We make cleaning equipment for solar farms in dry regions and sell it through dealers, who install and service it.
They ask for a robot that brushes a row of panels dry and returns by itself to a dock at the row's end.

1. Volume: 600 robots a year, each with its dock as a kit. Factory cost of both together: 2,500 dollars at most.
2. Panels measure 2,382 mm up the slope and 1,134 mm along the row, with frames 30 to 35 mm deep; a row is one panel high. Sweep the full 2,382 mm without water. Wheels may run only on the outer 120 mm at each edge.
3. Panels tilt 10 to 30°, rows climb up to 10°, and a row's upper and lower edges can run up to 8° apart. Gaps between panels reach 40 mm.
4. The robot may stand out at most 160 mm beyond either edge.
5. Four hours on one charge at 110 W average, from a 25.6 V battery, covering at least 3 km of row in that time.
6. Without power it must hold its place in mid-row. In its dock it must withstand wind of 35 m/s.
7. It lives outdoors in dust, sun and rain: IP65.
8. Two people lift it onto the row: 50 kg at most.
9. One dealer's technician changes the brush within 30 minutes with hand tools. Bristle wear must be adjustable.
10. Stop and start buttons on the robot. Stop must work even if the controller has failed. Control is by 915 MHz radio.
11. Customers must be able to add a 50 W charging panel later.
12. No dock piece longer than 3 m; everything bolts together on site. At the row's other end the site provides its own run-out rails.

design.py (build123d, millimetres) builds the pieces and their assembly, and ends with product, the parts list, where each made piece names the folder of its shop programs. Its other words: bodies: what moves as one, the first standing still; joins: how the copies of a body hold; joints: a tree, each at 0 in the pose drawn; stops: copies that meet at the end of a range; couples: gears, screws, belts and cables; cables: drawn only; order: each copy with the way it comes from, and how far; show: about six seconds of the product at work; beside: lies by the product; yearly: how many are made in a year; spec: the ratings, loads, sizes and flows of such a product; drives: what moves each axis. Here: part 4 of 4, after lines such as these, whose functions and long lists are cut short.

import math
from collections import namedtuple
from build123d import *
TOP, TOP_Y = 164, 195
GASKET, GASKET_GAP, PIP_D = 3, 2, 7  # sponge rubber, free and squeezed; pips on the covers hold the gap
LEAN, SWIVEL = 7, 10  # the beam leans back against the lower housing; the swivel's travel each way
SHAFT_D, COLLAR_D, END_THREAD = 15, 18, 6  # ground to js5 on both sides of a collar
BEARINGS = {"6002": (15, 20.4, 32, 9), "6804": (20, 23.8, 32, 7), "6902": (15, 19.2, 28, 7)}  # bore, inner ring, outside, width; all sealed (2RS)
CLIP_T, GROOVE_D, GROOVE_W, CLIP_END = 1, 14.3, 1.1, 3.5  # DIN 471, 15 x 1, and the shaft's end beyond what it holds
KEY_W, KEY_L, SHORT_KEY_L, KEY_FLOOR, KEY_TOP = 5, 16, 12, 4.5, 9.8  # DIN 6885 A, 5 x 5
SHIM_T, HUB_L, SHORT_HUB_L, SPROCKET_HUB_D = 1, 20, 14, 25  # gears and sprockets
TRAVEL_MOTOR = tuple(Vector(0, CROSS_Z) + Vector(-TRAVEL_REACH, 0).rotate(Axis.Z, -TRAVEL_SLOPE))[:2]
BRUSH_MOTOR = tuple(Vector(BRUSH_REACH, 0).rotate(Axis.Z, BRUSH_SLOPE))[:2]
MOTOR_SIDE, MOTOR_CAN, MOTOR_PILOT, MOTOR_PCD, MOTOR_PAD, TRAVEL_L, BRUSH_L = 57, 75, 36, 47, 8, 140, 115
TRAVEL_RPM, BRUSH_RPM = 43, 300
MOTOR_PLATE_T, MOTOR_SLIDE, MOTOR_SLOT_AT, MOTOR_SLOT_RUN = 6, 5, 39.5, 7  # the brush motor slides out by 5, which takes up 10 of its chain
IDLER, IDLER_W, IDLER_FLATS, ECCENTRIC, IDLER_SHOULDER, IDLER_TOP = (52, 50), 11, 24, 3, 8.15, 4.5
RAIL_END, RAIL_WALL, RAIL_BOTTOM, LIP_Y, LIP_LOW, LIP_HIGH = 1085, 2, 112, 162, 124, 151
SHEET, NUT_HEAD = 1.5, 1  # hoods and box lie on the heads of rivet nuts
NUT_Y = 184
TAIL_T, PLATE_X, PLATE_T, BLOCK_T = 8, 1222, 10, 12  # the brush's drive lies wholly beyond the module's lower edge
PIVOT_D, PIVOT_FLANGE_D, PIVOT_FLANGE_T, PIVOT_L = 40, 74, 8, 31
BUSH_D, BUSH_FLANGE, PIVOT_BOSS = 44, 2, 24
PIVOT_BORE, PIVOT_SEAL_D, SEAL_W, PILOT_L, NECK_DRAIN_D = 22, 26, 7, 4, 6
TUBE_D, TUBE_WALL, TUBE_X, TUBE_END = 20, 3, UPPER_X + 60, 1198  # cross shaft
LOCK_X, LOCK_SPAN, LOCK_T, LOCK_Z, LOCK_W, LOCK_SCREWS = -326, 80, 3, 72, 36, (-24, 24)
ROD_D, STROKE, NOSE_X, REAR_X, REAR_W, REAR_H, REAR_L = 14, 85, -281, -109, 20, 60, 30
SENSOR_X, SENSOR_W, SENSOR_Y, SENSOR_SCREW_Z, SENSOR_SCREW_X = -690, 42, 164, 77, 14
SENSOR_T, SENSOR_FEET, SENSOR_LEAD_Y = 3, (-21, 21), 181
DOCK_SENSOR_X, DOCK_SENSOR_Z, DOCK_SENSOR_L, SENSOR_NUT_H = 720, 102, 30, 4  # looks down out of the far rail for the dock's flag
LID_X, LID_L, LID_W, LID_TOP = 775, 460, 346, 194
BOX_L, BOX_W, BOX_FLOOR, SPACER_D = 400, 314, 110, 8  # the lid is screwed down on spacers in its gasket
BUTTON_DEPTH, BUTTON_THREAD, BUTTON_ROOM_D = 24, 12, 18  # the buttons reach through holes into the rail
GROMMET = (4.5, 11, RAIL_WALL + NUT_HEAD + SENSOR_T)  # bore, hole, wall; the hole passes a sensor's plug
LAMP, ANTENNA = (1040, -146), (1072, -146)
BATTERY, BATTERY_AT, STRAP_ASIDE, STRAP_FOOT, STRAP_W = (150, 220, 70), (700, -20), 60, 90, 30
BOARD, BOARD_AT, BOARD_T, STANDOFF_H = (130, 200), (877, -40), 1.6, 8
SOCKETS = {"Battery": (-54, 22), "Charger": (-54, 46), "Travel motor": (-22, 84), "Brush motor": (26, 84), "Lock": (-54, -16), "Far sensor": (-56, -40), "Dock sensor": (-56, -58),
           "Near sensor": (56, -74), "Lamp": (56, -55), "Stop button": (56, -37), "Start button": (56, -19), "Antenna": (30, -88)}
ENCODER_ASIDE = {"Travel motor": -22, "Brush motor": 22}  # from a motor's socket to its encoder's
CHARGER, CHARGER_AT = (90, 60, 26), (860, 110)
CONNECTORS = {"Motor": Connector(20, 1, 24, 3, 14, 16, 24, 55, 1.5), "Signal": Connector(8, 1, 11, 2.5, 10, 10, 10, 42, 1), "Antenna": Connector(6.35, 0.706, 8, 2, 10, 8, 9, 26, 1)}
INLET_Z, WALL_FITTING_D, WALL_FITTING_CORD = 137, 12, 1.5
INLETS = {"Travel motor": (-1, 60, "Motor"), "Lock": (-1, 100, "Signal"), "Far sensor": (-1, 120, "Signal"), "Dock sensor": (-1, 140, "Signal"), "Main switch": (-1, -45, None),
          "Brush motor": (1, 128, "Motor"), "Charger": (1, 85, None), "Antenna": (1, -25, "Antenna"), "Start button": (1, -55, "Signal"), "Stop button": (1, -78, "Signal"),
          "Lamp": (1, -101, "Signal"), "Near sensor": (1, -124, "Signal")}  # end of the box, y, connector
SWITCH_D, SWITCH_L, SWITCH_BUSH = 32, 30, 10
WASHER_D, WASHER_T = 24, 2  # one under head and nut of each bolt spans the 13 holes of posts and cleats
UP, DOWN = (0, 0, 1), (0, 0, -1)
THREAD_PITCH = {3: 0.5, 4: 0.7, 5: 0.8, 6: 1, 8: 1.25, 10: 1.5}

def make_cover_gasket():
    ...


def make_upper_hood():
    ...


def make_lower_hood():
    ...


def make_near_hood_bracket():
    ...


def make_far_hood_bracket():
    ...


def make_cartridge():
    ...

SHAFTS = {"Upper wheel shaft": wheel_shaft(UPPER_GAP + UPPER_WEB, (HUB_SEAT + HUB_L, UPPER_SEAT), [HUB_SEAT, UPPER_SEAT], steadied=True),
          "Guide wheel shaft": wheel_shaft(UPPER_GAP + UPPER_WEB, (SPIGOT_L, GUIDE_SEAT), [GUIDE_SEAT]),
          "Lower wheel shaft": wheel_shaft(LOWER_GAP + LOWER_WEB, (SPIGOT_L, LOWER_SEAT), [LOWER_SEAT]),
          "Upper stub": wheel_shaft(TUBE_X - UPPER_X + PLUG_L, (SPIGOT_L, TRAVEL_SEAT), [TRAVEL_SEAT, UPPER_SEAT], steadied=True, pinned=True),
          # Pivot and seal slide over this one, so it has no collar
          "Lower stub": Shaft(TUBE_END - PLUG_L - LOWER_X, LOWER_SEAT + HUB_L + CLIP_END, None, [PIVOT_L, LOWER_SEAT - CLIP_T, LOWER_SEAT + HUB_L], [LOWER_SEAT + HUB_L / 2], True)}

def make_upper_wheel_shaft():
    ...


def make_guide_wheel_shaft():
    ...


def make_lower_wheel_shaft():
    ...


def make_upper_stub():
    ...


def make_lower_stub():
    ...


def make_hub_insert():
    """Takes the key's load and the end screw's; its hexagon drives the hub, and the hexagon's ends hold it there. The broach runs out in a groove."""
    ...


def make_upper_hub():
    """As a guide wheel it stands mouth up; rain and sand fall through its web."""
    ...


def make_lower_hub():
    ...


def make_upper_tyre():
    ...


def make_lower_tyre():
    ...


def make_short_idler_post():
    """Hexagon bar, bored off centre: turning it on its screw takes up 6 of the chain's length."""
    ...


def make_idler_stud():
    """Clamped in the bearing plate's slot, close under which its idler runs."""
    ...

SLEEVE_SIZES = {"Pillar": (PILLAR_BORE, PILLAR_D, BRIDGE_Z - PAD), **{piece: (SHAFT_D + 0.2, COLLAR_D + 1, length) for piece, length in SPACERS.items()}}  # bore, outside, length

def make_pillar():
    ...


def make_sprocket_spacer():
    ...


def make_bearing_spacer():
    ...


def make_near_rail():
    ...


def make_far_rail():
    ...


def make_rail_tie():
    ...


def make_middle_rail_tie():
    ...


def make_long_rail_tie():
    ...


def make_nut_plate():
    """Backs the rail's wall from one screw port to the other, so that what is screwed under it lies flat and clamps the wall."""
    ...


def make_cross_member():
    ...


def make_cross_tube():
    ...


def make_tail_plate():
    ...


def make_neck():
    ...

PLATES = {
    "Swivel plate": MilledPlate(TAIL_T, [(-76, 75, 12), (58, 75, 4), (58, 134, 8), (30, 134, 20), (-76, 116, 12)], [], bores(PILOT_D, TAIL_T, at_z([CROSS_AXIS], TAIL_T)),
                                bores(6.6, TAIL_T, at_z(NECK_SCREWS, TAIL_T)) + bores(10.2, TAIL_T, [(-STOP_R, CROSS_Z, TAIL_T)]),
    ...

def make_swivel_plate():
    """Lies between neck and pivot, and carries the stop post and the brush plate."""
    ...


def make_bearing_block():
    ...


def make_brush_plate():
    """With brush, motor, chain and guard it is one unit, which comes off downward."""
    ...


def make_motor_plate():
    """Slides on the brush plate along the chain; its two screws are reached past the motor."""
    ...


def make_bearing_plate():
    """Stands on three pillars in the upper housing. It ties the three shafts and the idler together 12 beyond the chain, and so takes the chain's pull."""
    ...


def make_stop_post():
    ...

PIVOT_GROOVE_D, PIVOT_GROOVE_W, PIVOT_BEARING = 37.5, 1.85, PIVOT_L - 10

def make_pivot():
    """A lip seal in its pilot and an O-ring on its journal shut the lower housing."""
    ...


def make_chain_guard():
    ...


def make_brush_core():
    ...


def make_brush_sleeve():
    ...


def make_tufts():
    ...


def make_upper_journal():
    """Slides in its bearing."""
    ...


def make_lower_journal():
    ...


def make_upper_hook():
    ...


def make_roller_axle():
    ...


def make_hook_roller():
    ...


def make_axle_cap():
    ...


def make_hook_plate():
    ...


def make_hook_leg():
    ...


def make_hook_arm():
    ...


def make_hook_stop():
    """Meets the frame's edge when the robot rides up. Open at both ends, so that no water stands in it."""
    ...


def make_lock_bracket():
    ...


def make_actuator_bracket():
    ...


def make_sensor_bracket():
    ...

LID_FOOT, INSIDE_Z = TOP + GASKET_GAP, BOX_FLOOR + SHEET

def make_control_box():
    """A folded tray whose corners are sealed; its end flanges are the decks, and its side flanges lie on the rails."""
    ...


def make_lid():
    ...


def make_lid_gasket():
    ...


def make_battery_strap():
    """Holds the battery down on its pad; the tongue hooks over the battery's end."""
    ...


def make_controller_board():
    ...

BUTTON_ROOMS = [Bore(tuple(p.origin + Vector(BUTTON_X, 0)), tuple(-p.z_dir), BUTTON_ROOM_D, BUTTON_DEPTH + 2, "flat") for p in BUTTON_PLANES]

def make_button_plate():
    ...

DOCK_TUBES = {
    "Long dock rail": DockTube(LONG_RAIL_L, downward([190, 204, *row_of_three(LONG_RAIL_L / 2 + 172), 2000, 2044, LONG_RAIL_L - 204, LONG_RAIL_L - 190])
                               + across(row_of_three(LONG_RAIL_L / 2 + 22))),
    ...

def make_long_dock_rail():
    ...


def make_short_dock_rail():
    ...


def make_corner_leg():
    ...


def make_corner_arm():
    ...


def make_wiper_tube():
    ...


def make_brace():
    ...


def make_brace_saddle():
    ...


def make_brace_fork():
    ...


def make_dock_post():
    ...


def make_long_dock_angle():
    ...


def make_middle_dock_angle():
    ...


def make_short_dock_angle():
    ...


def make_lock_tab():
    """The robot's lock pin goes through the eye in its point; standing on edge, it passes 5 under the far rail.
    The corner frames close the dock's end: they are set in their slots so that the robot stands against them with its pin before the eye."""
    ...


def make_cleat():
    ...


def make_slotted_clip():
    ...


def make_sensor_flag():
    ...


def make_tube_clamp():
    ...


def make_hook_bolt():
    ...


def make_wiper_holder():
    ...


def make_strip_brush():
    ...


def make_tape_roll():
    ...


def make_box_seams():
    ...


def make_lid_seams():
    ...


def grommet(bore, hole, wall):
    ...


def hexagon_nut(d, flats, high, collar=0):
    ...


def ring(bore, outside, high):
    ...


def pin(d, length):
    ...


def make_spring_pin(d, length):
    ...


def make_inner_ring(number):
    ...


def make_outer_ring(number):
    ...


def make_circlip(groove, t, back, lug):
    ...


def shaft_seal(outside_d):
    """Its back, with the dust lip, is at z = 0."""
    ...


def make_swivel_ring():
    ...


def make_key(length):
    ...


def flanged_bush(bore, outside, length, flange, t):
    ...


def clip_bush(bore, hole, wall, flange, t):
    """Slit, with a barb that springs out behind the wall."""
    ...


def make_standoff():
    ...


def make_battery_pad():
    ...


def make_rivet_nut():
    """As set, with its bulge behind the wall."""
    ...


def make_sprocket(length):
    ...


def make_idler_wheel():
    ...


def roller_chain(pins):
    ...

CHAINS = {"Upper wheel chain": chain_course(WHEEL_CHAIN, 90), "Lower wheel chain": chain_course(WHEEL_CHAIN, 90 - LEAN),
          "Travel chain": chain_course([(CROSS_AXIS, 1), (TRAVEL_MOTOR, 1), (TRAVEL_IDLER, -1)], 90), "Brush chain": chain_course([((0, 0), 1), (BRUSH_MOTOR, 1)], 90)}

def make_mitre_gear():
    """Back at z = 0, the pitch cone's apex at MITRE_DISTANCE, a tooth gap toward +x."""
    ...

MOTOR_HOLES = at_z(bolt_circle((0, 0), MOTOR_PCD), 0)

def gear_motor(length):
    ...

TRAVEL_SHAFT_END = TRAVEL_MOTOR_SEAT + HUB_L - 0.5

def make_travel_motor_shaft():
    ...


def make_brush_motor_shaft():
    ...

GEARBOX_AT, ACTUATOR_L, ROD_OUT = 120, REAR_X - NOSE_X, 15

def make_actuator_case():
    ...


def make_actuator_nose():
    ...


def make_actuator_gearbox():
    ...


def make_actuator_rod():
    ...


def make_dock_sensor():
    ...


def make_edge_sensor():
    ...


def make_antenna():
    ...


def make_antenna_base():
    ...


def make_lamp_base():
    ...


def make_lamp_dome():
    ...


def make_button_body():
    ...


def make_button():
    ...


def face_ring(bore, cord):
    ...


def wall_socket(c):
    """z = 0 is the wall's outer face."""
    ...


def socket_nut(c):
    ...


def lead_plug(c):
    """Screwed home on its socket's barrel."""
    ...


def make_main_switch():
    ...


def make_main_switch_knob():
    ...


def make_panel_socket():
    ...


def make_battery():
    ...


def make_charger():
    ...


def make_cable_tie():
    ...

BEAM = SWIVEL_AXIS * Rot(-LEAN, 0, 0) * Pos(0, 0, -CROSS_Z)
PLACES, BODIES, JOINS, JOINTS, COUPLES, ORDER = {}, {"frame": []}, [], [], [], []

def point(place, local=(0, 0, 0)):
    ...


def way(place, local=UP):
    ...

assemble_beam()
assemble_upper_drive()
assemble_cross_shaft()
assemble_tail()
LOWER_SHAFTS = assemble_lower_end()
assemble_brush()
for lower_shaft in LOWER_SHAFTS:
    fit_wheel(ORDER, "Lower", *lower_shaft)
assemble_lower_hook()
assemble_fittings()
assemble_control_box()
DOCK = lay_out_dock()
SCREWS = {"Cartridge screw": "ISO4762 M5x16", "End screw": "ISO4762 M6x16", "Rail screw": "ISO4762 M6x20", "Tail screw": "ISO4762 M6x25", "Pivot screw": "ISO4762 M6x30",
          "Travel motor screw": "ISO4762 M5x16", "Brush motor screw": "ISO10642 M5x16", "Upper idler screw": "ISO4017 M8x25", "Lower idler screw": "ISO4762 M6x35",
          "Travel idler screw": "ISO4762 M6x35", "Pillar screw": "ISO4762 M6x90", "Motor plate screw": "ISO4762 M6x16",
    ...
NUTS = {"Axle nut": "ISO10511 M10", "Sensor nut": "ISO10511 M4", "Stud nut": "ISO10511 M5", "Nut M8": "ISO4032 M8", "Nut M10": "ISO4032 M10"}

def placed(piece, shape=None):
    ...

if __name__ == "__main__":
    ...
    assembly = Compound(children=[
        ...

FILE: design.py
        *placed("Cover gasket", make_cover_gasket()),  # Cover gasket
        *placed("Upper hood", make_upper_hood()),  # Upper hood
        *placed("Lower hood", make_lower_hood()),  # Lower hood
        *placed("Near hood bracket", make_near_hood_bracket()),  # Near hood bracket
        *placed("Far hood bracket", make_far_hood_bracket()),  # Far hood bracket
        *placed("Near rail", make_near_rail()),  # Near rail
        *placed("Far rail", make_far_rail()),  # Far rail
        *placed("Rail tie", make_rail_tie()),  # Rail tie
        *placed("Middle rail tie", make_middle_rail_tie()),  # Middle rail tie
        *placed("Long rail tie", make_long_rail_tie()),  # Long rail tie
        *placed("Nut plate", make_nut_plate()),  # Nut plate
        *placed("Cross member", make_cross_member()),  # Cross member
        *placed("Cartridge", make_cartridge()),  # Cartridge
        *placed("Upper wheel shaft", make_upper_wheel_shaft()),  # Upper wheel shaft
        *placed("Guide wheel shaft", make_guide_wheel_shaft()),  # Guide wheel shaft
        *placed("Lower wheel shaft", make_lower_wheel_shaft()),  # Lower wheel shaft
        *placed("Upper stub", make_upper_stub()),  # Upper stub
        *placed("Lower stub", make_lower_stub()),  # Lower stub
        *placed("Cross tube", make_cross_tube()),  # Cross tube
        *placed("Upper hub", make_upper_hub()),  # Upper hub
        *placed("Lower hub", make_lower_hub()),  # Lower hub
        *placed("Upper tyre", make_upper_tyre()),  # Upper tyre
        *placed("Lower tyre", make_lower_tyre()),  # Lower tyre
        *placed("Hub insert", make_hub_insert()),  # Hub insert
        *placed("Bearing plate", make_bearing_plate()),  # Bearing plate
        *placed("Pillar", make_pillar()),  # Pillar
        *placed("Sprocket spacer", make_sprocket_spacer()),  # Sprocket spacer
        *placed("Bearing spacer", make_bearing_spacer()),  # Bearing spacer
        *placed("Idler stud", make_idler_stud()),  # Idler stud
        *placed("Short idler post", make_short_idler_post()),  # Short idler post
        *placed("Tail plate", make_tail_plate()),  # Tail plate
        *placed("Neck", make_neck()),  # Neck
        *placed("Brush plate", make_brush_plate()),  # Brush plate
        *placed("Motor plate", make_motor_plate()),  # Motor plate
        *placed("Swivel plate", make_swivel_plate()),  # Swivel plate
        *placed("Bearing block", make_bearing_block()),  # Bearing block
        *placed("Stop post", make_stop_post()),  # Stop post
        *placed("Pivot", make_pivot()),  # Pivot
        *placed("Chain guard", make_chain_guard()),  # Chain guard
        *placed("Brush core", make_brush_core()),  # Brush core
        *placed("Brush sleeve", make_brush_sleeve()),  # Brush sleeve
        *placed("Upper journal", make_upper_journal()),  # Upper journal
        *placed("Lower journal", make_lower_journal()),  # Lower journal
        *placed("Upper hook", make_upper_hook()),  # Upper hook
        *placed("Roller axle", make_roller_axle()),  # Roller axle
        *placed("Hook roller", make_hook_roller()),  # Hook roller
        *placed("Axle cap", make_axle_cap()),  # Axle cap
        *placed("Hook plate", make_hook_plate()),  # Hook plate
        *placed("Hook leg", make_hook_leg()),  # Hook leg
        *placed("Hook arm", make_hook_arm()),  # Hook arm
        *placed("Hook stop", make_hook_stop()),  # Hook stop
        *placed("Lock bracket", make_lock_bracket()),  # Lock bracket
        *placed("Actuator bracket", make_actuator_bracket()),  # Actuator bracket
        *placed("Sensor bracket", make_sensor_bracket()),  # Sensor bracket
        *placed("Control box", make_control_box()),  # Control box
        *placed("Lid", make_lid()),  # Lid
        *placed("Lid gasket", make_lid_gasket()),  # Lid gasket
        *placed("Battery strap", make_battery_strap()),  # Battery strap
        *placed("Controller board", make_controller_board()),  # Controller board
        *placed("Button plate", make_button_plate()),  # Button plate
        *placed("Dock post", make_dock_post()),  # Dock post
        *placed("Long dock rail", make_long_dock_rail()),  # Long dock rail
        *placed("Short dock rail", make_short_dock_rail()),  # Short dock rail
        *placed("Corner leg", make_corner_leg()),  # Corner leg
        *placed("Corner arm", make_corner_arm()),  # Corner arm
        *placed("Wiper tube", make_wiper_tube()),  # Wiper tube
        *placed("Wiper holder", make_wiper_holder()),  # Wiper holder
        *placed("Brace", make_brace()),  # Brace
        *placed("Brace saddle", make_brace_saddle()),  # Brace saddle
        *placed("Brace fork", make_brace_fork()),  # Brace fork
        *placed("Long dock angle", make_long_dock_angle()),  # Long dock angle
        *placed("Middle dock angle", make_middle_dock_angle()),  # Middle dock angle
        *placed("Short dock angle", make_short_dock_angle()),  # Short dock angle
        *placed("Lock tab", make_lock_tab()),  # Lock tab
        *placed("Cleat", make_cleat()),  # Cleat
        *placed("Slotted clip", make_slotted_clip()),  # Slotted clip
        *placed("Sensor flag", make_sensor_flag()),  # Sensor flag
        *placed("Tube clamp", make_tube_clamp()),  # Tube clamp
        *placed("Hook bolt", make_hook_bolt()),  # Hook bolt
        *placed("Tufts", make_tufts()),  # Tufts
        *placed("Sprocket", make_sprocket(HUB_L)),  # Sprocket
        *placed("Short sprocket", make_sprocket(SHORT_HUB_L)),  # Short sprocket
        *placed("Mitre gear", make_mitre_gear()),  # Mitre gear
        *placed("Key", make_key(KEY_L)),  # Key
        *placed("Short key", make_key(SHORT_KEY_L)),  # Short key
        *placed("Shim", ring(SHAFT_D + 0.1, 21, SHIM_T)),  # Shim
        *placed("Shaft seal", shaft_seal(BEARINGS["6002"][2])),  # Shaft seal
        *placed("Pivot seal", shaft_seal(PIVOT_SEAL_D)),  # Pivot seal
        *placed("Swivel O-ring", make_swivel_ring()),  # Swivel O-ring
        *placed("Rivet nut", make_rivet_nut()),  # Rivet nut
        *placed("Actuator case", make_actuator_case()),  # Actuator case
        *placed("Actuator nose", make_actuator_nose()),  # Actuator nose
        *placed("Actuator gearbox", make_actuator_gearbox()),  # Actuator gearbox
        *placed("Actuator rod", make_actuator_rod()),  # Actuator rod
        *placed("Edge sensor", make_edge_sensor()),  # Edge sensor
        *placed("Dock sensor", make_dock_sensor()),  # Dock sensor
        *placed("Dock sensor nut", hexagon_nut(12, 17, SENSOR_NUT_H)),  # Dock sensor nut
        *placed("Antenna", make_antenna()),  # Antenna
        *placed("Antenna base", make_antenna_base()),  # Antenna base
        *placed("Lamp base", make_lamp_base()),  # Lamp base
        *placed("Lamp dome", make_lamp_dome()),  # Lamp dome
        *placed("Battery", make_battery()),  # Battery
        *placed("Charger", make_charger()),  # Charger
        *placed("Cable tie", make_cable_tie()),  # Cable tie
        *placed("Sensor grommet", grommet(*GROMMET)),  # Sensor grommet
        *placed("Box seams", make_box_seams()),  # Box seams
        *placed("Lid seams", make_lid_seams()),  # Lid seams
        *placed("Strip brush", make_strip_brush()),  # Strip brush
        *placed("Tape roll", make_tape_roll()),  # Tape roll
        *placed("Upper wheel chain", roller_chain(CHAINS["Upper wheel chain"][0])),  # Upper wheel chain
        *placed("Lower wheel chain", roller_chain(CHAINS["Lower wheel chain"][0])),  # Lower wheel chain
        *placed("Travel chain", roller_chain(CHAINS["Travel chain"][0])),  # Travel chain
        *placed("Brush chain", roller_chain(CHAINS["Brush chain"][0])),  # Brush chain
        *placed("Idler", make_idler_wheel()),  # Idler
        *placed("Idler inner ring", ring(SHAFT_D, 23, IDLER_W)),  # Idler inner ring
        *placed("Travel motor", gear_motor(TRAVEL_L)),  # Travel motor
        *placed("Travel motor shaft", make_travel_motor_shaft()),  # Travel motor shaft
        *placed("Brush motor", gear_motor(BRUSH_L)),  # Brush motor
        *placed("Brush motor shaft", make_brush_motor_shaft()),  # Brush motor shaft
        *placed("Bearing 6002 outer ring", make_outer_ring("6002")),  # Bearing 6002 outer ring
        *placed("Bearing 6002 inner ring", make_inner_ring("6002")),  # Bearing 6002 inner ring
        *placed("Bearing 6804 outer ring", make_outer_ring("6804")),  # Bearing 6804 outer ring
        *placed("Bearing 6804 inner ring", make_inner_ring("6804")),  # Bearing 6804 inner ring
        *placed("Bearing 6902 outer ring", make_outer_ring("6902")),  # Bearing 6902 outer ring
        *placed("Bearing 6902 inner ring", make_inner_ring("6902")),  # Bearing 6902 inner ring
        *placed("Circlip", make_circlip(GROOVE_D, CLIP_T, 2.2, 3.6)),  # Circlip
        *placed("Swivel circlip", make_circlip(PIVOT_GROOVE_D, 1.75, 4.4, 6)),  # Swivel circlip
        *placed("Swivel bush", flanged_bush(PIVOT_D, BUSH_D, 11, 52, BUSH_FLANGE)),  # Swivel bush
        *placed("Shaft bush", clip_bush(TUBE_D + 0.2, 23, 2, 28, 1.5)),  # Shaft bush
        *placed("Lock bush", clip_bush(ROD_D, ROD_D + 2, LOCK_T, 24, 3)),  # Lock bush
        *placed("Shaft pin", make_spring_pin(4, TUBE_D)),  # Shaft pin
        *placed("Sleeve pin", make_spring_pin(5, 50)),  # Sleeve pin
        *placed("Slot washer", ring(6.4, 12, 1.6)),  # Slot washer
        *placed("Lid spacer", ring(5.3, SPACER_D, GASKET_GAP)),  # Lid spacer
        *placed("Crush sleeve", ring(8.4, 12, 25.8)),  # Crush sleeve
        *placed("Battery pad", make_battery_pad()),  # Battery pad
        *placed("End washer", ring(6.4, 18, 1.6)),  # End washer
        *placed("Dock washer", ring(8.4, WASHER_D, WASHER_T)),  # Dock washer
        *placed("Cleat washer", ring(10.5, 20, WASHER_T)),  # Cleat washer
        *placed("Idler washer", ring(8.4, 16, 1.6)),  # Idler washer
        *placed("Stud", pin(5, 12)),  # Stud
        *placed("Standoff", make_standoff()),  # Standoff
        *placed("Panel socket", make_panel_socket()),  # Panel socket
        *placed("Socket O-ring", face_ring(WALL_FITTING_D, WALL_FITTING_CORD)),  # Socket O-ring
        *placed("Main switch", make_main_switch()),  # Main switch
        *placed("Main switch knob", make_main_switch_knob()),  # Main switch knob
        *placed("Motor socket", wall_socket(CONNECTORS["Motor"])),  # Motor socket
        *placed("Motor O-ring", face_ring(CONNECTORS["Motor"].thread, CONNECTORS["Motor"].cord)),  # Motor O-ring
        *placed("Motor socket nut", socket_nut(CONNECTORS["Motor"])),  # Motor socket nut
        *placed("Motor plug", lead_plug(CONNECTORS["Motor"])),  # Motor plug
        *placed("Signal socket", wall_socket(CONNECTORS["Signal"])),  # Signal socket
        *placed("Signal O-ring", face_ring(CONNECTORS["Signal"].thread, CONNECTORS["Signal"].cord)),  # Signal O-ring
        *placed("Signal socket nut", socket_nut(CONNECTORS["Signal"])),  # Signal socket nut
        *placed("Signal plug", lead_plug(CONNECTORS["Signal"])),  # Signal plug
        *placed("Antenna socket", wall_socket(CONNECTORS["Antenna"])),  # Antenna socket
        *placed("Antenna O-ring", face_ring(CONNECTORS["Antenna"].thread, CONNECTORS["Antenna"].cord)),  # Antenna O-ring
        *placed("Antenna socket nut", socket_nut(CONNECTORS["Antenna"])),  # Antenna socket nut
        *placed("Antenna plug", lead_plug(CONNECTORS["Antenna"])),  # Antenna plug
        *placed("Gland nut M12", hexagon_nut(12, 17, 5)),  # Gland nut M12
        *placed("Stop button body", make_button_body()),  # Stop button body
        *placed("Stop button", make_button()),  # Stop button
        *placed("Start button body", make_button_body()),  # Start button body
        *placed("Start button", make_button()),  # Start button
        *placed("Button nut", hexagon_nut(16, 19, 2.5)),  # Button nut
        *placed("Cartridge screw"),  # Cartridge screw
        *placed("End screw"),  # End screw
        *placed("Rail screw"),  # Rail screw
        *placed("Tail screw"),  # Tail screw
        *placed("Pivot screw"),  # Pivot screw
        *placed("Travel motor screw"),  # Travel motor screw
        *placed("Brush motor screw"),  # Brush motor screw
        *placed("Upper idler screw"),  # Upper idler screw
        *placed("Lower idler screw"),  # Lower idler screw
        *placed("Travel idler screw"),  # Travel idler screw
        *placed("Pillar screw"),  # Pillar screw
        *placed("Motor plate screw"),  # Motor plate screw
        *placed("Cover screw"),  # Cover screw
        *placed("Frame screw"),  # Frame screw
        *placed("Small screw"),  # Small screw
        *placed("Hook screw"),  # Hook screw
        *placed("Actuator screw"),  # Actuator screw
        *placed("Sensor screw"),  # Sensor screw
        *placed("Board screw"),  # Board screw
        *placed("Pan screw"),  # Pan screw
        *placed("Lid screw"),  # Lid screw
        *placed("Hood screw"),  # Hood screw
        *placed("Journal screw"),  # Journal screw
        *placed("Block screw"),  # Block screw
        *placed("Plate screw"),  # Plate screw
        *placed("Axle screw"),  # Axle screw
        *placed("Corner screw"),  # Corner screw
        *placed("Wiper bolt"),  # Wiper bolt
        *placed("Brace bolt"),  # Brace bolt
        *placed("Cleat bolt"),  # Cleat bolt
        *placed("Dock bolt"),  # Dock bolt
        *placed("Long dock bolt"),  # Long dock bolt
        *placed("Axle nut"),  # Axle nut
        *placed("Sensor nut"),  # Sensor nut
        *placed("Stud nut"),  # Stud nut
        *placed("Nut M8"),  # Nut M8
        *placed("Nut M10"),  # Nut M10
    ])

# ---- The product
PAINT, ZINC, BRIGHT = "#c6d0cc paint", "#6f767b zinc steel", "stainless steel"
SHEET_ALUMINIUM, PROFILE, BAR, SHAFT_STEEL, DOCK_SHEET, TUBE_STEEL = "aluminium 5052-H32", "aluminium 6063-T6", "aluminium 6061-T6", "stainless steel 303", "galvanised steel DX51D", "mild steel S235"


def made(material, finish, *names):
    return {name: {"folder": name.lower().replace(" ", "_"), "material": material, "finish": finish} for name in names}


def bought(name, material, finish, grams=None, *threads, **more):
    return {"bought": name, "material": material, "finish": finish, **({"grams": grams} if grams else {}), **({"threads": list(threads)} if threads else {}), **more}


def thread(d, start, end, pitch=None, male=False):
    return {"male": male, "d": d, "pitch": pitch or THREAD_PITCH[d], "from": list(start), "to": list(end)}


def motor_pieces(piece, name, grams, *shaft_threads):
    return {piece: bought(name, "steel and aluminium", "black paint", grams, *[thread(5, p, (*p[:2], -12)) for p in MOTOR_HOLES]),
            piece + " shaft": bought(name, "steel C45", "steel", 70, *shaft_threads)}


def connector_pieces(kind, name, grams):
    c = CONNECTORS[kind]
    return {kind + " socket": bought(f"sealed panel socket {name}, with wires, IP67", "brass", "nickel", grams, thread(c.thread, (0, 0, 0), (0, 0, c.barrel), c.pitch, True)),
            kind + " O-ring": bought(f"O-ring {c.thread} x {c.cord}, EPDM 70", "rubber EPDM", "black rubber", 0.1, flexible=True),
            kind + " socket nut": bought(f"panel nut for a socket {name}", "brass", "nickel", round(0.0065 * (c.flats ** 2 - c.thread ** 2) * c.nut_h, 1), thread(c.thread, (0, 0, 0), (0, 0, c.nut_h), c.pitch)),
            kind + " plug": bought(f"cable plug {name}, keyed, IP67", "PA6", "black plastic", grams, thread(c.thread, (0, 0, c.nut_h + 1.5), (0, 0, c.barrel), c.pitch))}


def lead(d, *through):
    """A cable through points of the beam, each with its direction."""
    return {"d": d, "finish": "black rubber", "through": [["frame", point(BEAM, tuple(p)), way(BEAM, tuple(Vector(heading).normalized()))] for p, heading in through]}


def on_board(socket):
    return (*[a + b for a, b in zip(BOARD_AT, SOCKETS[socket])], BOX_FLOOR + STANDOFF_H + BOARD_T)


def from_socket(name, rise, heading, aside=0):
    """Up out of its plug on the board, and over into the level."""
    top = Vector(on_board(name)) + Vector(heading) * min(rise, 36) + Vector(heading[1], heading[0], 0) * aside + Vector(0, 0, rise)
    return [(on_board(name), UP), (tuple(top), heading)]


def at_inlet(name, inside=False):
    """Where a wire meets the back of its socket, or a lead leaves its plug; heading outward."""
    end, y, kind = INLETS[name]
    return (LID_X + end * (BOX_L / 2 + (-CONNECTORS[kind].behind if inside else CONNECTORS[kind].reach)), y, INLET_Z), (end, 0, 0)


def to_encoder(motor):
    # The thin cores leave the motor's wires at their plug, and loop over to their own; drawn as a lead of its own
    socket = Vector(on_board(motor))
    start, end, rise = socket + Vector(math.copysign(3, ENCODER_ASIDE[motor]), -6), socket + Vector(ENCODER_ASIDE[motor], 0), Vector(0, 0, 12)
    return [(tuple(start), UP), (tuple(start + rise), UP), (tuple(end + rise), DOWN), (tuple(end), DOWN)]


def past_battery(name, z):
    """From the board, north between it and the battery, and west to the box's end wall."""
    x, y, _ = on_board(name)
    lane = INLETS[name][1]
    return [(on_board(name), UP), ((x - 18, y + 26, z), NORTH), ((x - 18, lane - 20, z), NORTH), ((x - 38, lane, z), WEST), at_inlet(name, True)]


def along_rail(y, z, *xs):
    return [((x, y, z), WEST) for x in xs]


def to_sensor(side):
    return [((SENSOR_X, side * y, z), heading) for y, z, heading in ((SENSOR_LEAD_Y, 116, DOWN), (SENSOR_LEAD_Y, 108, DOWN), (198, 78, DOWN), (SENSOR_Y + 19, SENSOR_SCREW_Z - 14, (0, -side, 0)))]


def to_button(name, room, x):
    """South under the deck along x, through the near rail's open side, and into the button's back."""
    back = Vector(room.at) + Vector(room.along) * BUTTON_DEPTH
    return [at_inlet(name), ((x, INLETS[name][1] - 30, 133), SOUTH), ((back.X, -LIP_Y, 129), SOUTH), ((back.X, back.Y + 12, 129), SOUTH), (back, -Vector(room.along))]


WEST, EAST, NORTH, SOUTH = (-1, 0, 0), (1, 0, 0), (0, 1, 0), (0, -1, 0)
SWITCH_AT = Vector(LID_X - BOX_L / 2 + SWITCH_L / 2, INLETS["Main switch"][1], INLET_Z)
ACTUATOR = "electric linear actuator 24 V, 150 N, 15 mm/s, stroke 85, with end switches and their signals, IP65"
SEALANT = "neutral silicone sealant, grey"
IDLER_UNIT = "idler sprocket 06B-1, 15 teeth, with sealed ball bearing, bore 15"
STOP_BUTTON, START_BUTTON = [f"panel push button 16 mm, {BUTTON_DEPTH} deep, {kind}, 3 A, with potted lead, IP67" for kind in ("latching, 1 NC", "momentary, 1 NO")]
MAIN_SWITCH = "rotary battery isolator switch, 2 poles, 32 A at 48 V DC, with detents, bush M12, IP67"
WHIP, SIGNAL_LAMP = "whip antenna 915 MHz, 215 long, stud M12, with coaxial lead", "dome signal lamp 30 mm, LED 24 V 0.5 W, stud M12, IP67"

# Supply: battery 25.6 V 20 Ah (protection board 25 A and thermistor inside) -> main switch 32 A, turned from outside -> VBAT on the controller board.
#   The charger feeds VBAT with up to 2 A from the panel socket, through a fuse of 3 A.
# Drive rail VM, 24 V, 11 A rated and 20 A peak: from VBAT through a fuse of 25 A and a relay of 30 A. A resistor charges its capacitors before the relay closes,
#   and the controller measures VM, so that it finds a welded contact before a run.
#   Travel motor 100 W (5 A, 10 A peak) and brush motor 100 W: a bridge of four 35 A transistors each, with a shunt and amplifier by which the controller holds it
#   under 10 A and backs off from a jam. An 8 mm lead each: 2 x 1.5 mm2, four cores for the Hall encoder, and two for the travel motor's brake.
#   Lock actuator, 0.8 A: one small bridge; 4 mm lead, with a core from each end switch, "locked" and "free", to the controller.
# Logic rail +24S: from VBAT through a fuse of its own, 2 A, so that controller and radio outlive the drives' fuse. It feeds the lamp (20 mA, switched by a transistor),
#   +5V (0.5 A, a step-down module for up to 72 V: Hall encoders) and +3V3 (0.2 A: controller, current amplifiers and radio, whose coaxial lead goes to the antenna).
# Stop rail +24K: from +24S through the stop button's contact and a transistor that a latch holds on. Pressing stop clears the latch, and only the start button sets it again.
#   It feeds the relay's coil, the charging resistor, the gate drivers (12 V) and the brake's output (0.25 A), so a stop opens the relay, turns the bridges off even if
#   the relay has welded, and lets the brake fall in. Stop and start also go to inputs of the controller.
# Sensor rail: from +24S through a transistor, off while parked. Both edge sensors (30 mA each) and the dock sensor (10 mA): 4 mm leads, to inputs of the controller.
#   An edge sensor sees the glass end; the wheels then run on to the rails of the dock or of the turning bay. The dock sensor finds the dock's flag, and the robot creeps from there to its stop.
# The M8 sockets are wired so that a lead in its neighbour's does no harm: sensors on poles 1 (supply), 3 (ground) and 4 (signal), start on 2 and 5, stop on 1 and 2, lamp on 4 and 5;
#   the lock has its motor on 1 and 2, and its end switches from 4 and 5 to 3
# The plugs on the board and the seals inside the leads' plugs and under buttons, lamp and antenna are left out
CABLES = [
    # Inside the box
    lead(6, ((BATTERY_AT[0] - BATTERY[0] / 2, 10, 150), WEST), (SWITCH_AT + Vector(0, SWITCH_D / 2), SOUTH)),
    lead(6, (SWITCH_AT - Vector(0, SWITCH_D / 2), SOUTH), ((593, -116, 140), SOUTH), ((620, -143, 146), EAST), ((768, -143, 160), EAST), ((795, -116, 166), NORTH), ((800, -56, 166), NORTH),
         (on_board("Battery"), DOWN)),
    lead(5, (on_board("Charger"), UP), ((823, 53, 166), NORTH), ((823, 90, INSIDE_Z + CHARGER[2]), DOWN)),
    lead(5, ((CHARGER_AT[0] + CHARGER[0] / 2, 92, 128), EAST), ((LID_X + BOX_L / 2 - 8, INLETS["Charger"][1], INLET_Z), EAST)),
    lead(6, *from_socket("Travel motor", 50, NORTH), ((828, 108, 172), WEST), ((642, 108, 166), WEST), ((614, 84, 150), SOUTH), at_inlet("Travel motor", True)),
    lead(6, *from_socket("Brush motor", 36, NORTH), at_inlet("Brush motor", True)),
    *[lead(2.5, *to_encoder(motor)) for motor in ENCODER_ASIDE],
    *[lead(3, *past_battery(name, z)) for name, z in (("Lock", 152), ("Far sensor", 146), ("Dock sensor", 140))],
    *[lead(3, (on_board(name), UP), at_inlet(name, True)) for name in ("Start button", "Stop button", "Lamp", "Near sensor")],
    lead(1.1, (Vector(on_board("Antenna")) + Vector(0, 0, 2), EAST), ((920, -110, 150), NORTH), ((920, -45, 150), NORTH), at_inlet("Antenna", True)),  # from U.FL to SMA
    # Outside, each from its plug
    lead(8, at_inlet("Travel motor"), ((495, 86, 133), NORTH), ((498, 146, 130), NORTH), *along_rail(171, 130, 472, -1058), ((-1086, -TRAVEL_MOTOR[0] + MOTOR_SIDE / 2 - 1, 130), SOUTH)),
    lead(8, at_inlet("Brush motor"), ((1057, 108, 110), (0, -0.6, -0.8)), ((PLATE_X - MOTOR_PLATE_T - BRUSH_L, BRUSH_MOTOR[0] - 12, BRUSH_MOTOR[1] - 4), EAST)),
    lead(4, at_inlet("Lock"), ((506, 126, 143), NORTH), ((506, 152, 143), NORTH), *along_rail(170, 143, 488, -236),
         ((-252, 158, 136), (0, -1, -0.4)), ((-234, 150, 126), (1, 0, -0.3)), ((-200, 154, 118), EAST), ((-135, 152, 126), EAST), ((-100, 150, 96), DOWN),
         ((NOSE_X + GEARBOX_AT + 32, NUT_Y - 29, LOCK_Z - 5), WEST)),
    lead(4, at_inlet("Far sensor"), ((512, 141, 141), NORTH), ((512, 158, 143), NORTH), *along_rail(SENSOR_LEAD_Y, 143, 489, SENSOR_X + 28), *to_sensor(1)),
    lead(4, at_inlet("Dock sensor"), ((518, 155, 139), NORTH), ((518, 162, 140), NORTH), ((534, 178, 143), EAST), ((DOCK_SENSOR_X - 22, 180, 146), EAST),
         ((DOCK_SENSOR_X, NUT_Y - 1, DOCK_SENSOR_Z + DOCK_SENSOR_L), DOWN)),
    lead(4, at_inlet("Near sensor"), ((1031, -138, 137), SOUTH), ((1031, -164, 138), SOUTH), *along_rail(-SENSOR_LEAD_Y, 138, 1014, SENSOR_X + 28), *to_sensor(-1)),
    lead(3, *to_button("Stop button", BUTTON_ROOMS[0], 1048)),
    lead(3, *to_button("Start button", BUTTON_ROOMS[1], 1058)),
    lead(4, at_inlet("Lamp"), ((LAMP[0], -124, 138), SOUTH), ((*LAMP, TOP + SHEET - 12), UP)),
    lead(3, at_inlet("Antenna"), ((ANTENNA[0], -80, 138), SOUTH), ((ANTENNA[0], -128, 138), SOUTH), ((*ANTENNA, TOP + SHEET - 12), UP))]

product = {
    "name": "Solar panel cleaning robot with dock kit",
    "yearly": 600,
    "pieces": {
        **made("aluminium A356", PAINT, "Upper housing", "Lower housing"),
        **made("ASA", "#c6d0cc plastic", "End cover"),
        **made("ASA", "black plastic", "Chain guard"),
        **made("foam", "grey rubber", "Cover gasket", "Lid gasket"),  # closed-cell EPDM
        **made(SHEET_ALUMINIUM, PAINT, "Upper hood", "Lower hood", "Rail tie", "Middle rail tie", "Long rail tie", "Control box", "Lid", "Sensor bracket"),
        **made(SHEET_ALUMINIUM, "aluminium", "Battery strap"),
        **made(PROFILE, PAINT, "Near rail", "Far rail"),
        **made(PROFILE, "aluminium", "Near hood bracket", "Far hood bracket", "Cross member", "Actuator bracket", "Wiper holder"),
        **made(PROFILE, "black anodised aluminium", "Neck"),
        **made(BAR, "black anodised aluminium", "Cartridge", "Tail plate", *PLATES, "Pivot"),
        **made(BAR, "aluminium", "Cross tube", "Brush core", *SLEEVE_SIZES),
        **made(BAR, PAINT, "Nut plate"),
        **made(SHAFT_STEEL, BRIGHT, *SHAFTS, "Hub insert", "Idler stud", "Short idler post", "Upper journal", "Lower journal", "Stop post", "Roller axle", "Axle cap"),
        **made("PA6-GF30", "#1c1d1f plastic", "Upper hub", "Lower hub"),
        **made("rubber EPDM", "black rubber", "Upper tyre", "Lower tyre"),
        **made("PP", "#c9c5bd plastic", "Brush sleeve"),
        **made("PA6", "#b4b87e plastic", "Hook roller"),
        **made("stainless steel 304", BRIGHT, "Lock bracket", "Button plate"),
        **made(TUBE_STEEL, "dark grey paint", "Upper hook"),
        **made(TUBE_STEEL, ZINC, "Hook plate", "Hook leg", "Hook arm", "Hook stop", *DOCK_TUBES, "Brace saddle", "Brace fork", "Hook bolt"),
        **made(DOCK_SHEET, ZINC, "Dock post", "Long dock angle", "Middle dock angle", "Short dock angle", "Lock tab", "Cleat", "Slotted clip", "Sensor flag", "Tube clamp"),
        **made("FR4", "green", "Controller board"),
        **{piece: {"bought": name, "finish": BRIGHT} for piece, name in {**SCREWS, **NUTS}.items()},
        **{f"Bearing {number} {part} ring": {"bought": "BEARING " + number} for number in BEARINGS for part in ("outer", "inner")},
        **{piece: bought(f"roller chain 06B-1, simplex, {len(pins)} pitches", "steel", "grey steel", round(3.9 * len(pins))) for piece, (pins, _) in CHAINS.items()},
        **motor_pieces("Travel motor", f"planetary gear motor 57 mm, 24 V, 100 W, 70:1, {TRAVEL_RPM} rpm, 15 N m, spring-applied brake 24 V 6 W, Hall encoder, IP65", 1750,
                       thread(END_THREAD, (0, 0, TRAVEL_SHAFT_END), (0, 0, TRAVEL_SHAFT_END - 16))),
        **motor_pieces("Brush motor", f"planetary gear motor 57 mm, 24 V, 100 W, 10:1, {BRUSH_RPM} rpm, 2.8 N m, Hall encoder, IP65", 1300),
        "Sprocket": bought("sprocket 06B-1, 15 teeth, bore 15, keyway 5, 20 long", "steel C45", "steel", 93),
        "Short sprocket": bought("sprocket 06B-1, 15 teeth, bore 15, keyway 5, 14 long", "steel C45", "steel", 78),
        "Idler": bought(IDLER_UNIT, "steel C45", "steel", 70),
        "Idler inner ring": bought(IDLER_UNIT, "bearing steel 100Cr6", "steel", 18),
        "Mitre gear": bought("mitre gear module 2, 20 teeth, bore 15, keyway 5, hardened teeth", "steel C45", "blackened steel", 105),
        "Key": bought("parallel key with round ends, 5 x 5, 16 long, to DIN 6885", "steel C45", "bright steel", 2.9),
        "Short key": bought("parallel key with round ends, 5 x 5, 12 long, to DIN 6885", "steel C45", "bright steel", 2.1),
        "Shim": bought("shim ring DIN 988 15 x 21 x 1", "steel", "bright steel", 1.3),
        "Circlip": bought("shaft circlip DIN 471 15 x 1, groove 14.3 x 1.1", "spring steel", "blackened spring steel", 0.7, flexible=True),
        "Swivel circlip": bought("shaft circlip DIN 471 40 x 1.75, groove 37.5 x 1.85", "spring steel", "blackened spring steel", 6, flexible=True),
        "Shaft seal": bought("rotary shaft seal 15 x 32 x 7, type AS with dust lip, nbr", "rubber NBR", "black rubber", 8),
        "Pivot seal": bought("rotary shaft seal 15 x 26 x 7, type AS with dust lip, nbr", "rubber NBR", "black rubber", 5),
        "Swivel O-ring": bought("O-ring 36 x 2, NBR 70", "rubber NBR", "black rubber", 0.5, flexible=True),
        "Swivel bush": bought("flanged plain bush 40 x 44 x 13, flange 52, plastic", "filled pa6 with solid lubricant", "dark grey plastic", 7),
        "Shaft bush": bought("slit clip bush, bore 20, for a hole of 23 in a wall of 2", "filled pa6 with solid lubricant", "dark grey plastic", 1, flexible=True),
        "Lock bush": bought("slit clip bush, bore 14, for a hole of 16 in a wall of 3", "filled pa6 with solid lubricant", "black plastic", 1.2, flexible=True),
        "Shaft pin": bought("slotted spring pin ISO 8752 4 x 20, heavy duty, stainless", "stainless steel 301", BRIGHT, 1.2),
        "Sleeve pin": bought("slotted spring pin ISO 8752 5 x 50, heavy duty, stainless", "stainless steel 301", BRIGHT, 4.6),
        "Slot washer": {"bought": "ISO7089 M6", "finish": BRIGHT},
        "Idler washer": {"bought": "ISO7089 M8", "finish": BRIGHT},
        "Cleat washer": {"bought": "ISO7089 M10", "finish": BRIGHT},
        "Lid spacer": bought("plain spacer 5.3 x 8 x 2, stainless", "stainless steel 304", BRIGHT, 0.4),
        "Crush sleeve": bought("plain spacer 8.4 x 12 x 25.8, steel", "zinc steel", ZINC, 11.7),
        "Battery pad": bought("self-adhesive EPDM foam tape 20 x 3", "foam", "black rubber", 1.2),
        "End washer": bought("large or penny washer ISO7093 M6, 18 x 1.6, stainless", "stainless steel 304", BRIGHT, 2.8),
        "Dock washer": bought("large or penny washer ISO7093 M8, 24 x 2, stainless", "stainless steel 304", BRIGHT, 6),
        "Rivet nut": bought("blind rivet nut M5, flat head, sheet 0.5-3, stainless", "stainless steel 304", BRIGHT, 2, thread(5, (0, 0, -3.5), (0, 0, -9.4)), set=True),
        "Stud": {"bought": "STUD M5x12"},
        "Standoff": bought(f"closed-end press-in pillar M3, {STANDOFF_H} long, thread 4 deep", "zinc steel", "zinc steel", 0.7, thread(3, (0, 0, STANDOFF_H), (0, 0, STANDOFF_H - 4))),
        "Tufts": bought("nylon bristle tufts, filament 0.2 mm, stapled", "nylon bristles", "#efece0 plastic", 130, flexible=True),
        "Strip brush": bought("nylon strip brush, back 6 x 10, 50 high", "nylon bristles", "#efece0 plastic", 520),
        "Actuator case": bought(ACTUATOR, "aluminium", "aluminium", 230),
        "Actuator nose": bought(ACTUATOR, "PA6", "black plastic", 8),
        "Actuator gearbox": bought(ACTUATOR, "PA6", "black plastic", 90, thread(6, (ACTUATOR_L, 0, 0), (ACTUATOR_L - 12, 0, 0))),
        "Actuator rod": bought(ACTUATOR, "stainless steel 304", BRIGHT, 110),
        "Edge sensor": bought("diffuse photoelectric sensor 24 V 30 mA, NPN, range 300 mm, IP67", "PBT-GF30", "#6f9a3c plastic", 85),
        "Dock sensor": bought("short inductive proximity sensor M12 x 1, 24 V 10 mA, NPN, range 8 mm, IP67", "brass", "nickel", 22, thread(12, (0, 0, 4), (0, 0, DOCK_SENSOR_L), 1, True)),
        "Dock sensor nut": bought("thin nut M12 x 1", "brass", "nickel", 4, thread(12, (0, 0, 0), (0, 0, SENSOR_NUT_H), 1)),
        "Antenna": bought(WHIP, "glass fibre", "black plastic", 35),
        "Antenna base": bought(WHIP, "brass", "nickel", 55, thread(12, (0, 0, 0), (0, 0, -12), 1.5, True)),
        "Lamp base": bought(SIGNAL_LAMP, "PC", "black plastic", 12, thread(12, (0, 0, 0), (0, 0, -12), 1.5, True)),
        "Lamp dome": bought(SIGNAL_LAMP, "PC", "white plastic", 6),
        **{f"{piece} body": bought(name, "stainless steel 304", BRIGHT, 20, thread(16, (0, 0, 0), (0, 0, -BUTTON_THREAD), 1, True)) for piece, name in (("Stop button", STOP_BUTTON), ("Start button", START_BUTTON))},
        "Stop button": bought(STOP_BUTTON, "stainless steel 304", BRIGHT, 2),
        "Start button": bought(START_BUTTON, "stainless steel 304", BRIGHT, 2),
        "Button nut": bought("panel nut M16 x 1", "brass", "nickel", 2.5, thread(16, (0, 0, 0), (0, 0, 2.5), 1)),
        **connector_pieces("Motor", "M20 x 1, 2 poles of 20 A and 6 for signals", 25),
        **connector_pieces("Signal", "M8 x 1, 5 poles, 3 A", 6),
        **connector_pieces("Antenna", "SMA, 50 ohm", 3),
        "Main switch": bought(MAIN_SWITCH, "PA6", "black plastic", 45, thread(12, (0, 0, 0), (0, 0, SWITCH_BUSH), 1.5, True)),
        "Main switch knob": bought(MAIN_SWITCH, "PA6", "#c0281e plastic", 4),
        "Gland nut M12": bought("locknut M12 x 1.5, nylon", "PA6", "black plastic", 1, thread(12, (0, 0, 0), (0, 0, 5), 1.5)),
        "Panel socket": bought("panel socket M12 with cap, 2 poles, 4 A, IP67, for a charging panel", "brass", "nickel", 14, thread(12, (0, 0, 0), (0, 0, -8), 1.5, True)),
        "Socket O-ring": bought("O-ring 12 x 1.5, EPDM 70", "rubber EPDM", "black rubber", 0.1, flexible=True),
        "Battery": bought("LiFePO4 battery pack 25.6 V 20 Ah, forty cells 26650, with protection board 25 A and thermistor", "lithium cells", "#2b4f8f plastic", 3900),
        "Charger": bought("MPPT solar charger 60 W for 25.6 V LiFePO4, potted", "aluminium", "black anodised aluminium", 190),
        "Cable tie": bought("cable tie 3.6 x 140, nylon, 180 N", "PA6", "black plastic", 0.5, flexible=True),
        "Sensor grommet": bought("slit cable grommet, bore {}, for a hole of {} in a wall of {}".format(*GROMMET), "rubber EPDM", "black rubber", 0.8),
        "Box seams": bought(SEALANT, "silicone", "#c6d0cc rubber", 8),
        "Lid seams": bought(SEALANT, "silicone", "#c6d0cc rubber", 4),
        "Tape roll": bought("roll of packing tape, under the raised guide wheel", "PP", "#77767a plastic", 190, prop=True),
    },
    "bodies": BODIES,
    "joins": JOINS,
    # The brush's height, the brush motor's place and the three idlers are set with their screws slack; they are drawn as set, without joints
    "joints": JOINTS,
    "stops": [{"joint": "swivel", "at": s * SWIVEL - LEAN, "between": ["Lower housing-1", "Stop post-1"]} for s in (1, -1)],
    "couples": COUPLES,
    "drives": [{"joint": "travel", "by": ["Travel motor-1", "Travel motor shaft-1"], "rated": 15, "peak": 30, "speed": 6 * TRAVEL_RPM, "brake": True},
               {"joint": "brush drive", "by": ["Brush motor-1", "Brush motor shaft-1"], "rated": 2.8, "peak": 5.6, "speed": 6 * BRUSH_RPM},
               {"joint": "lock", "by": ["Actuator case-1", "Actuator rod-1"], "rated": 150, "peak": 150, "speed": 15}],
    "cables": CABLES,
    "order": ORDER,
    "beside": DOCK,
    "show": [{"move": {"lock": STROKE}, "seconds": 0.6}, {"move": {"lock": 0}, "light": True, "seconds": 0.8},
             {"move": {"travel": 400, "brush drive": 1440, "swivel": -SWIVEL - LEAN + 2}, "seconds": 2, "steady": True},
             {"move": {"travel": 0, "brush drive": 2880, "swivel": 0}, "seconds": 2, "steady": True}, {"move": {"lock": STROKE}, "seconds": 0.8}],
    # Sweeping takes 80 W at the brush and 30 W for travel and electronics: 4.6 hours from 512 Wh
    "spec": {"grams": 40000, "volts": 25.6, "watts": 110, "ip": 65, "run_hours": 4},
}
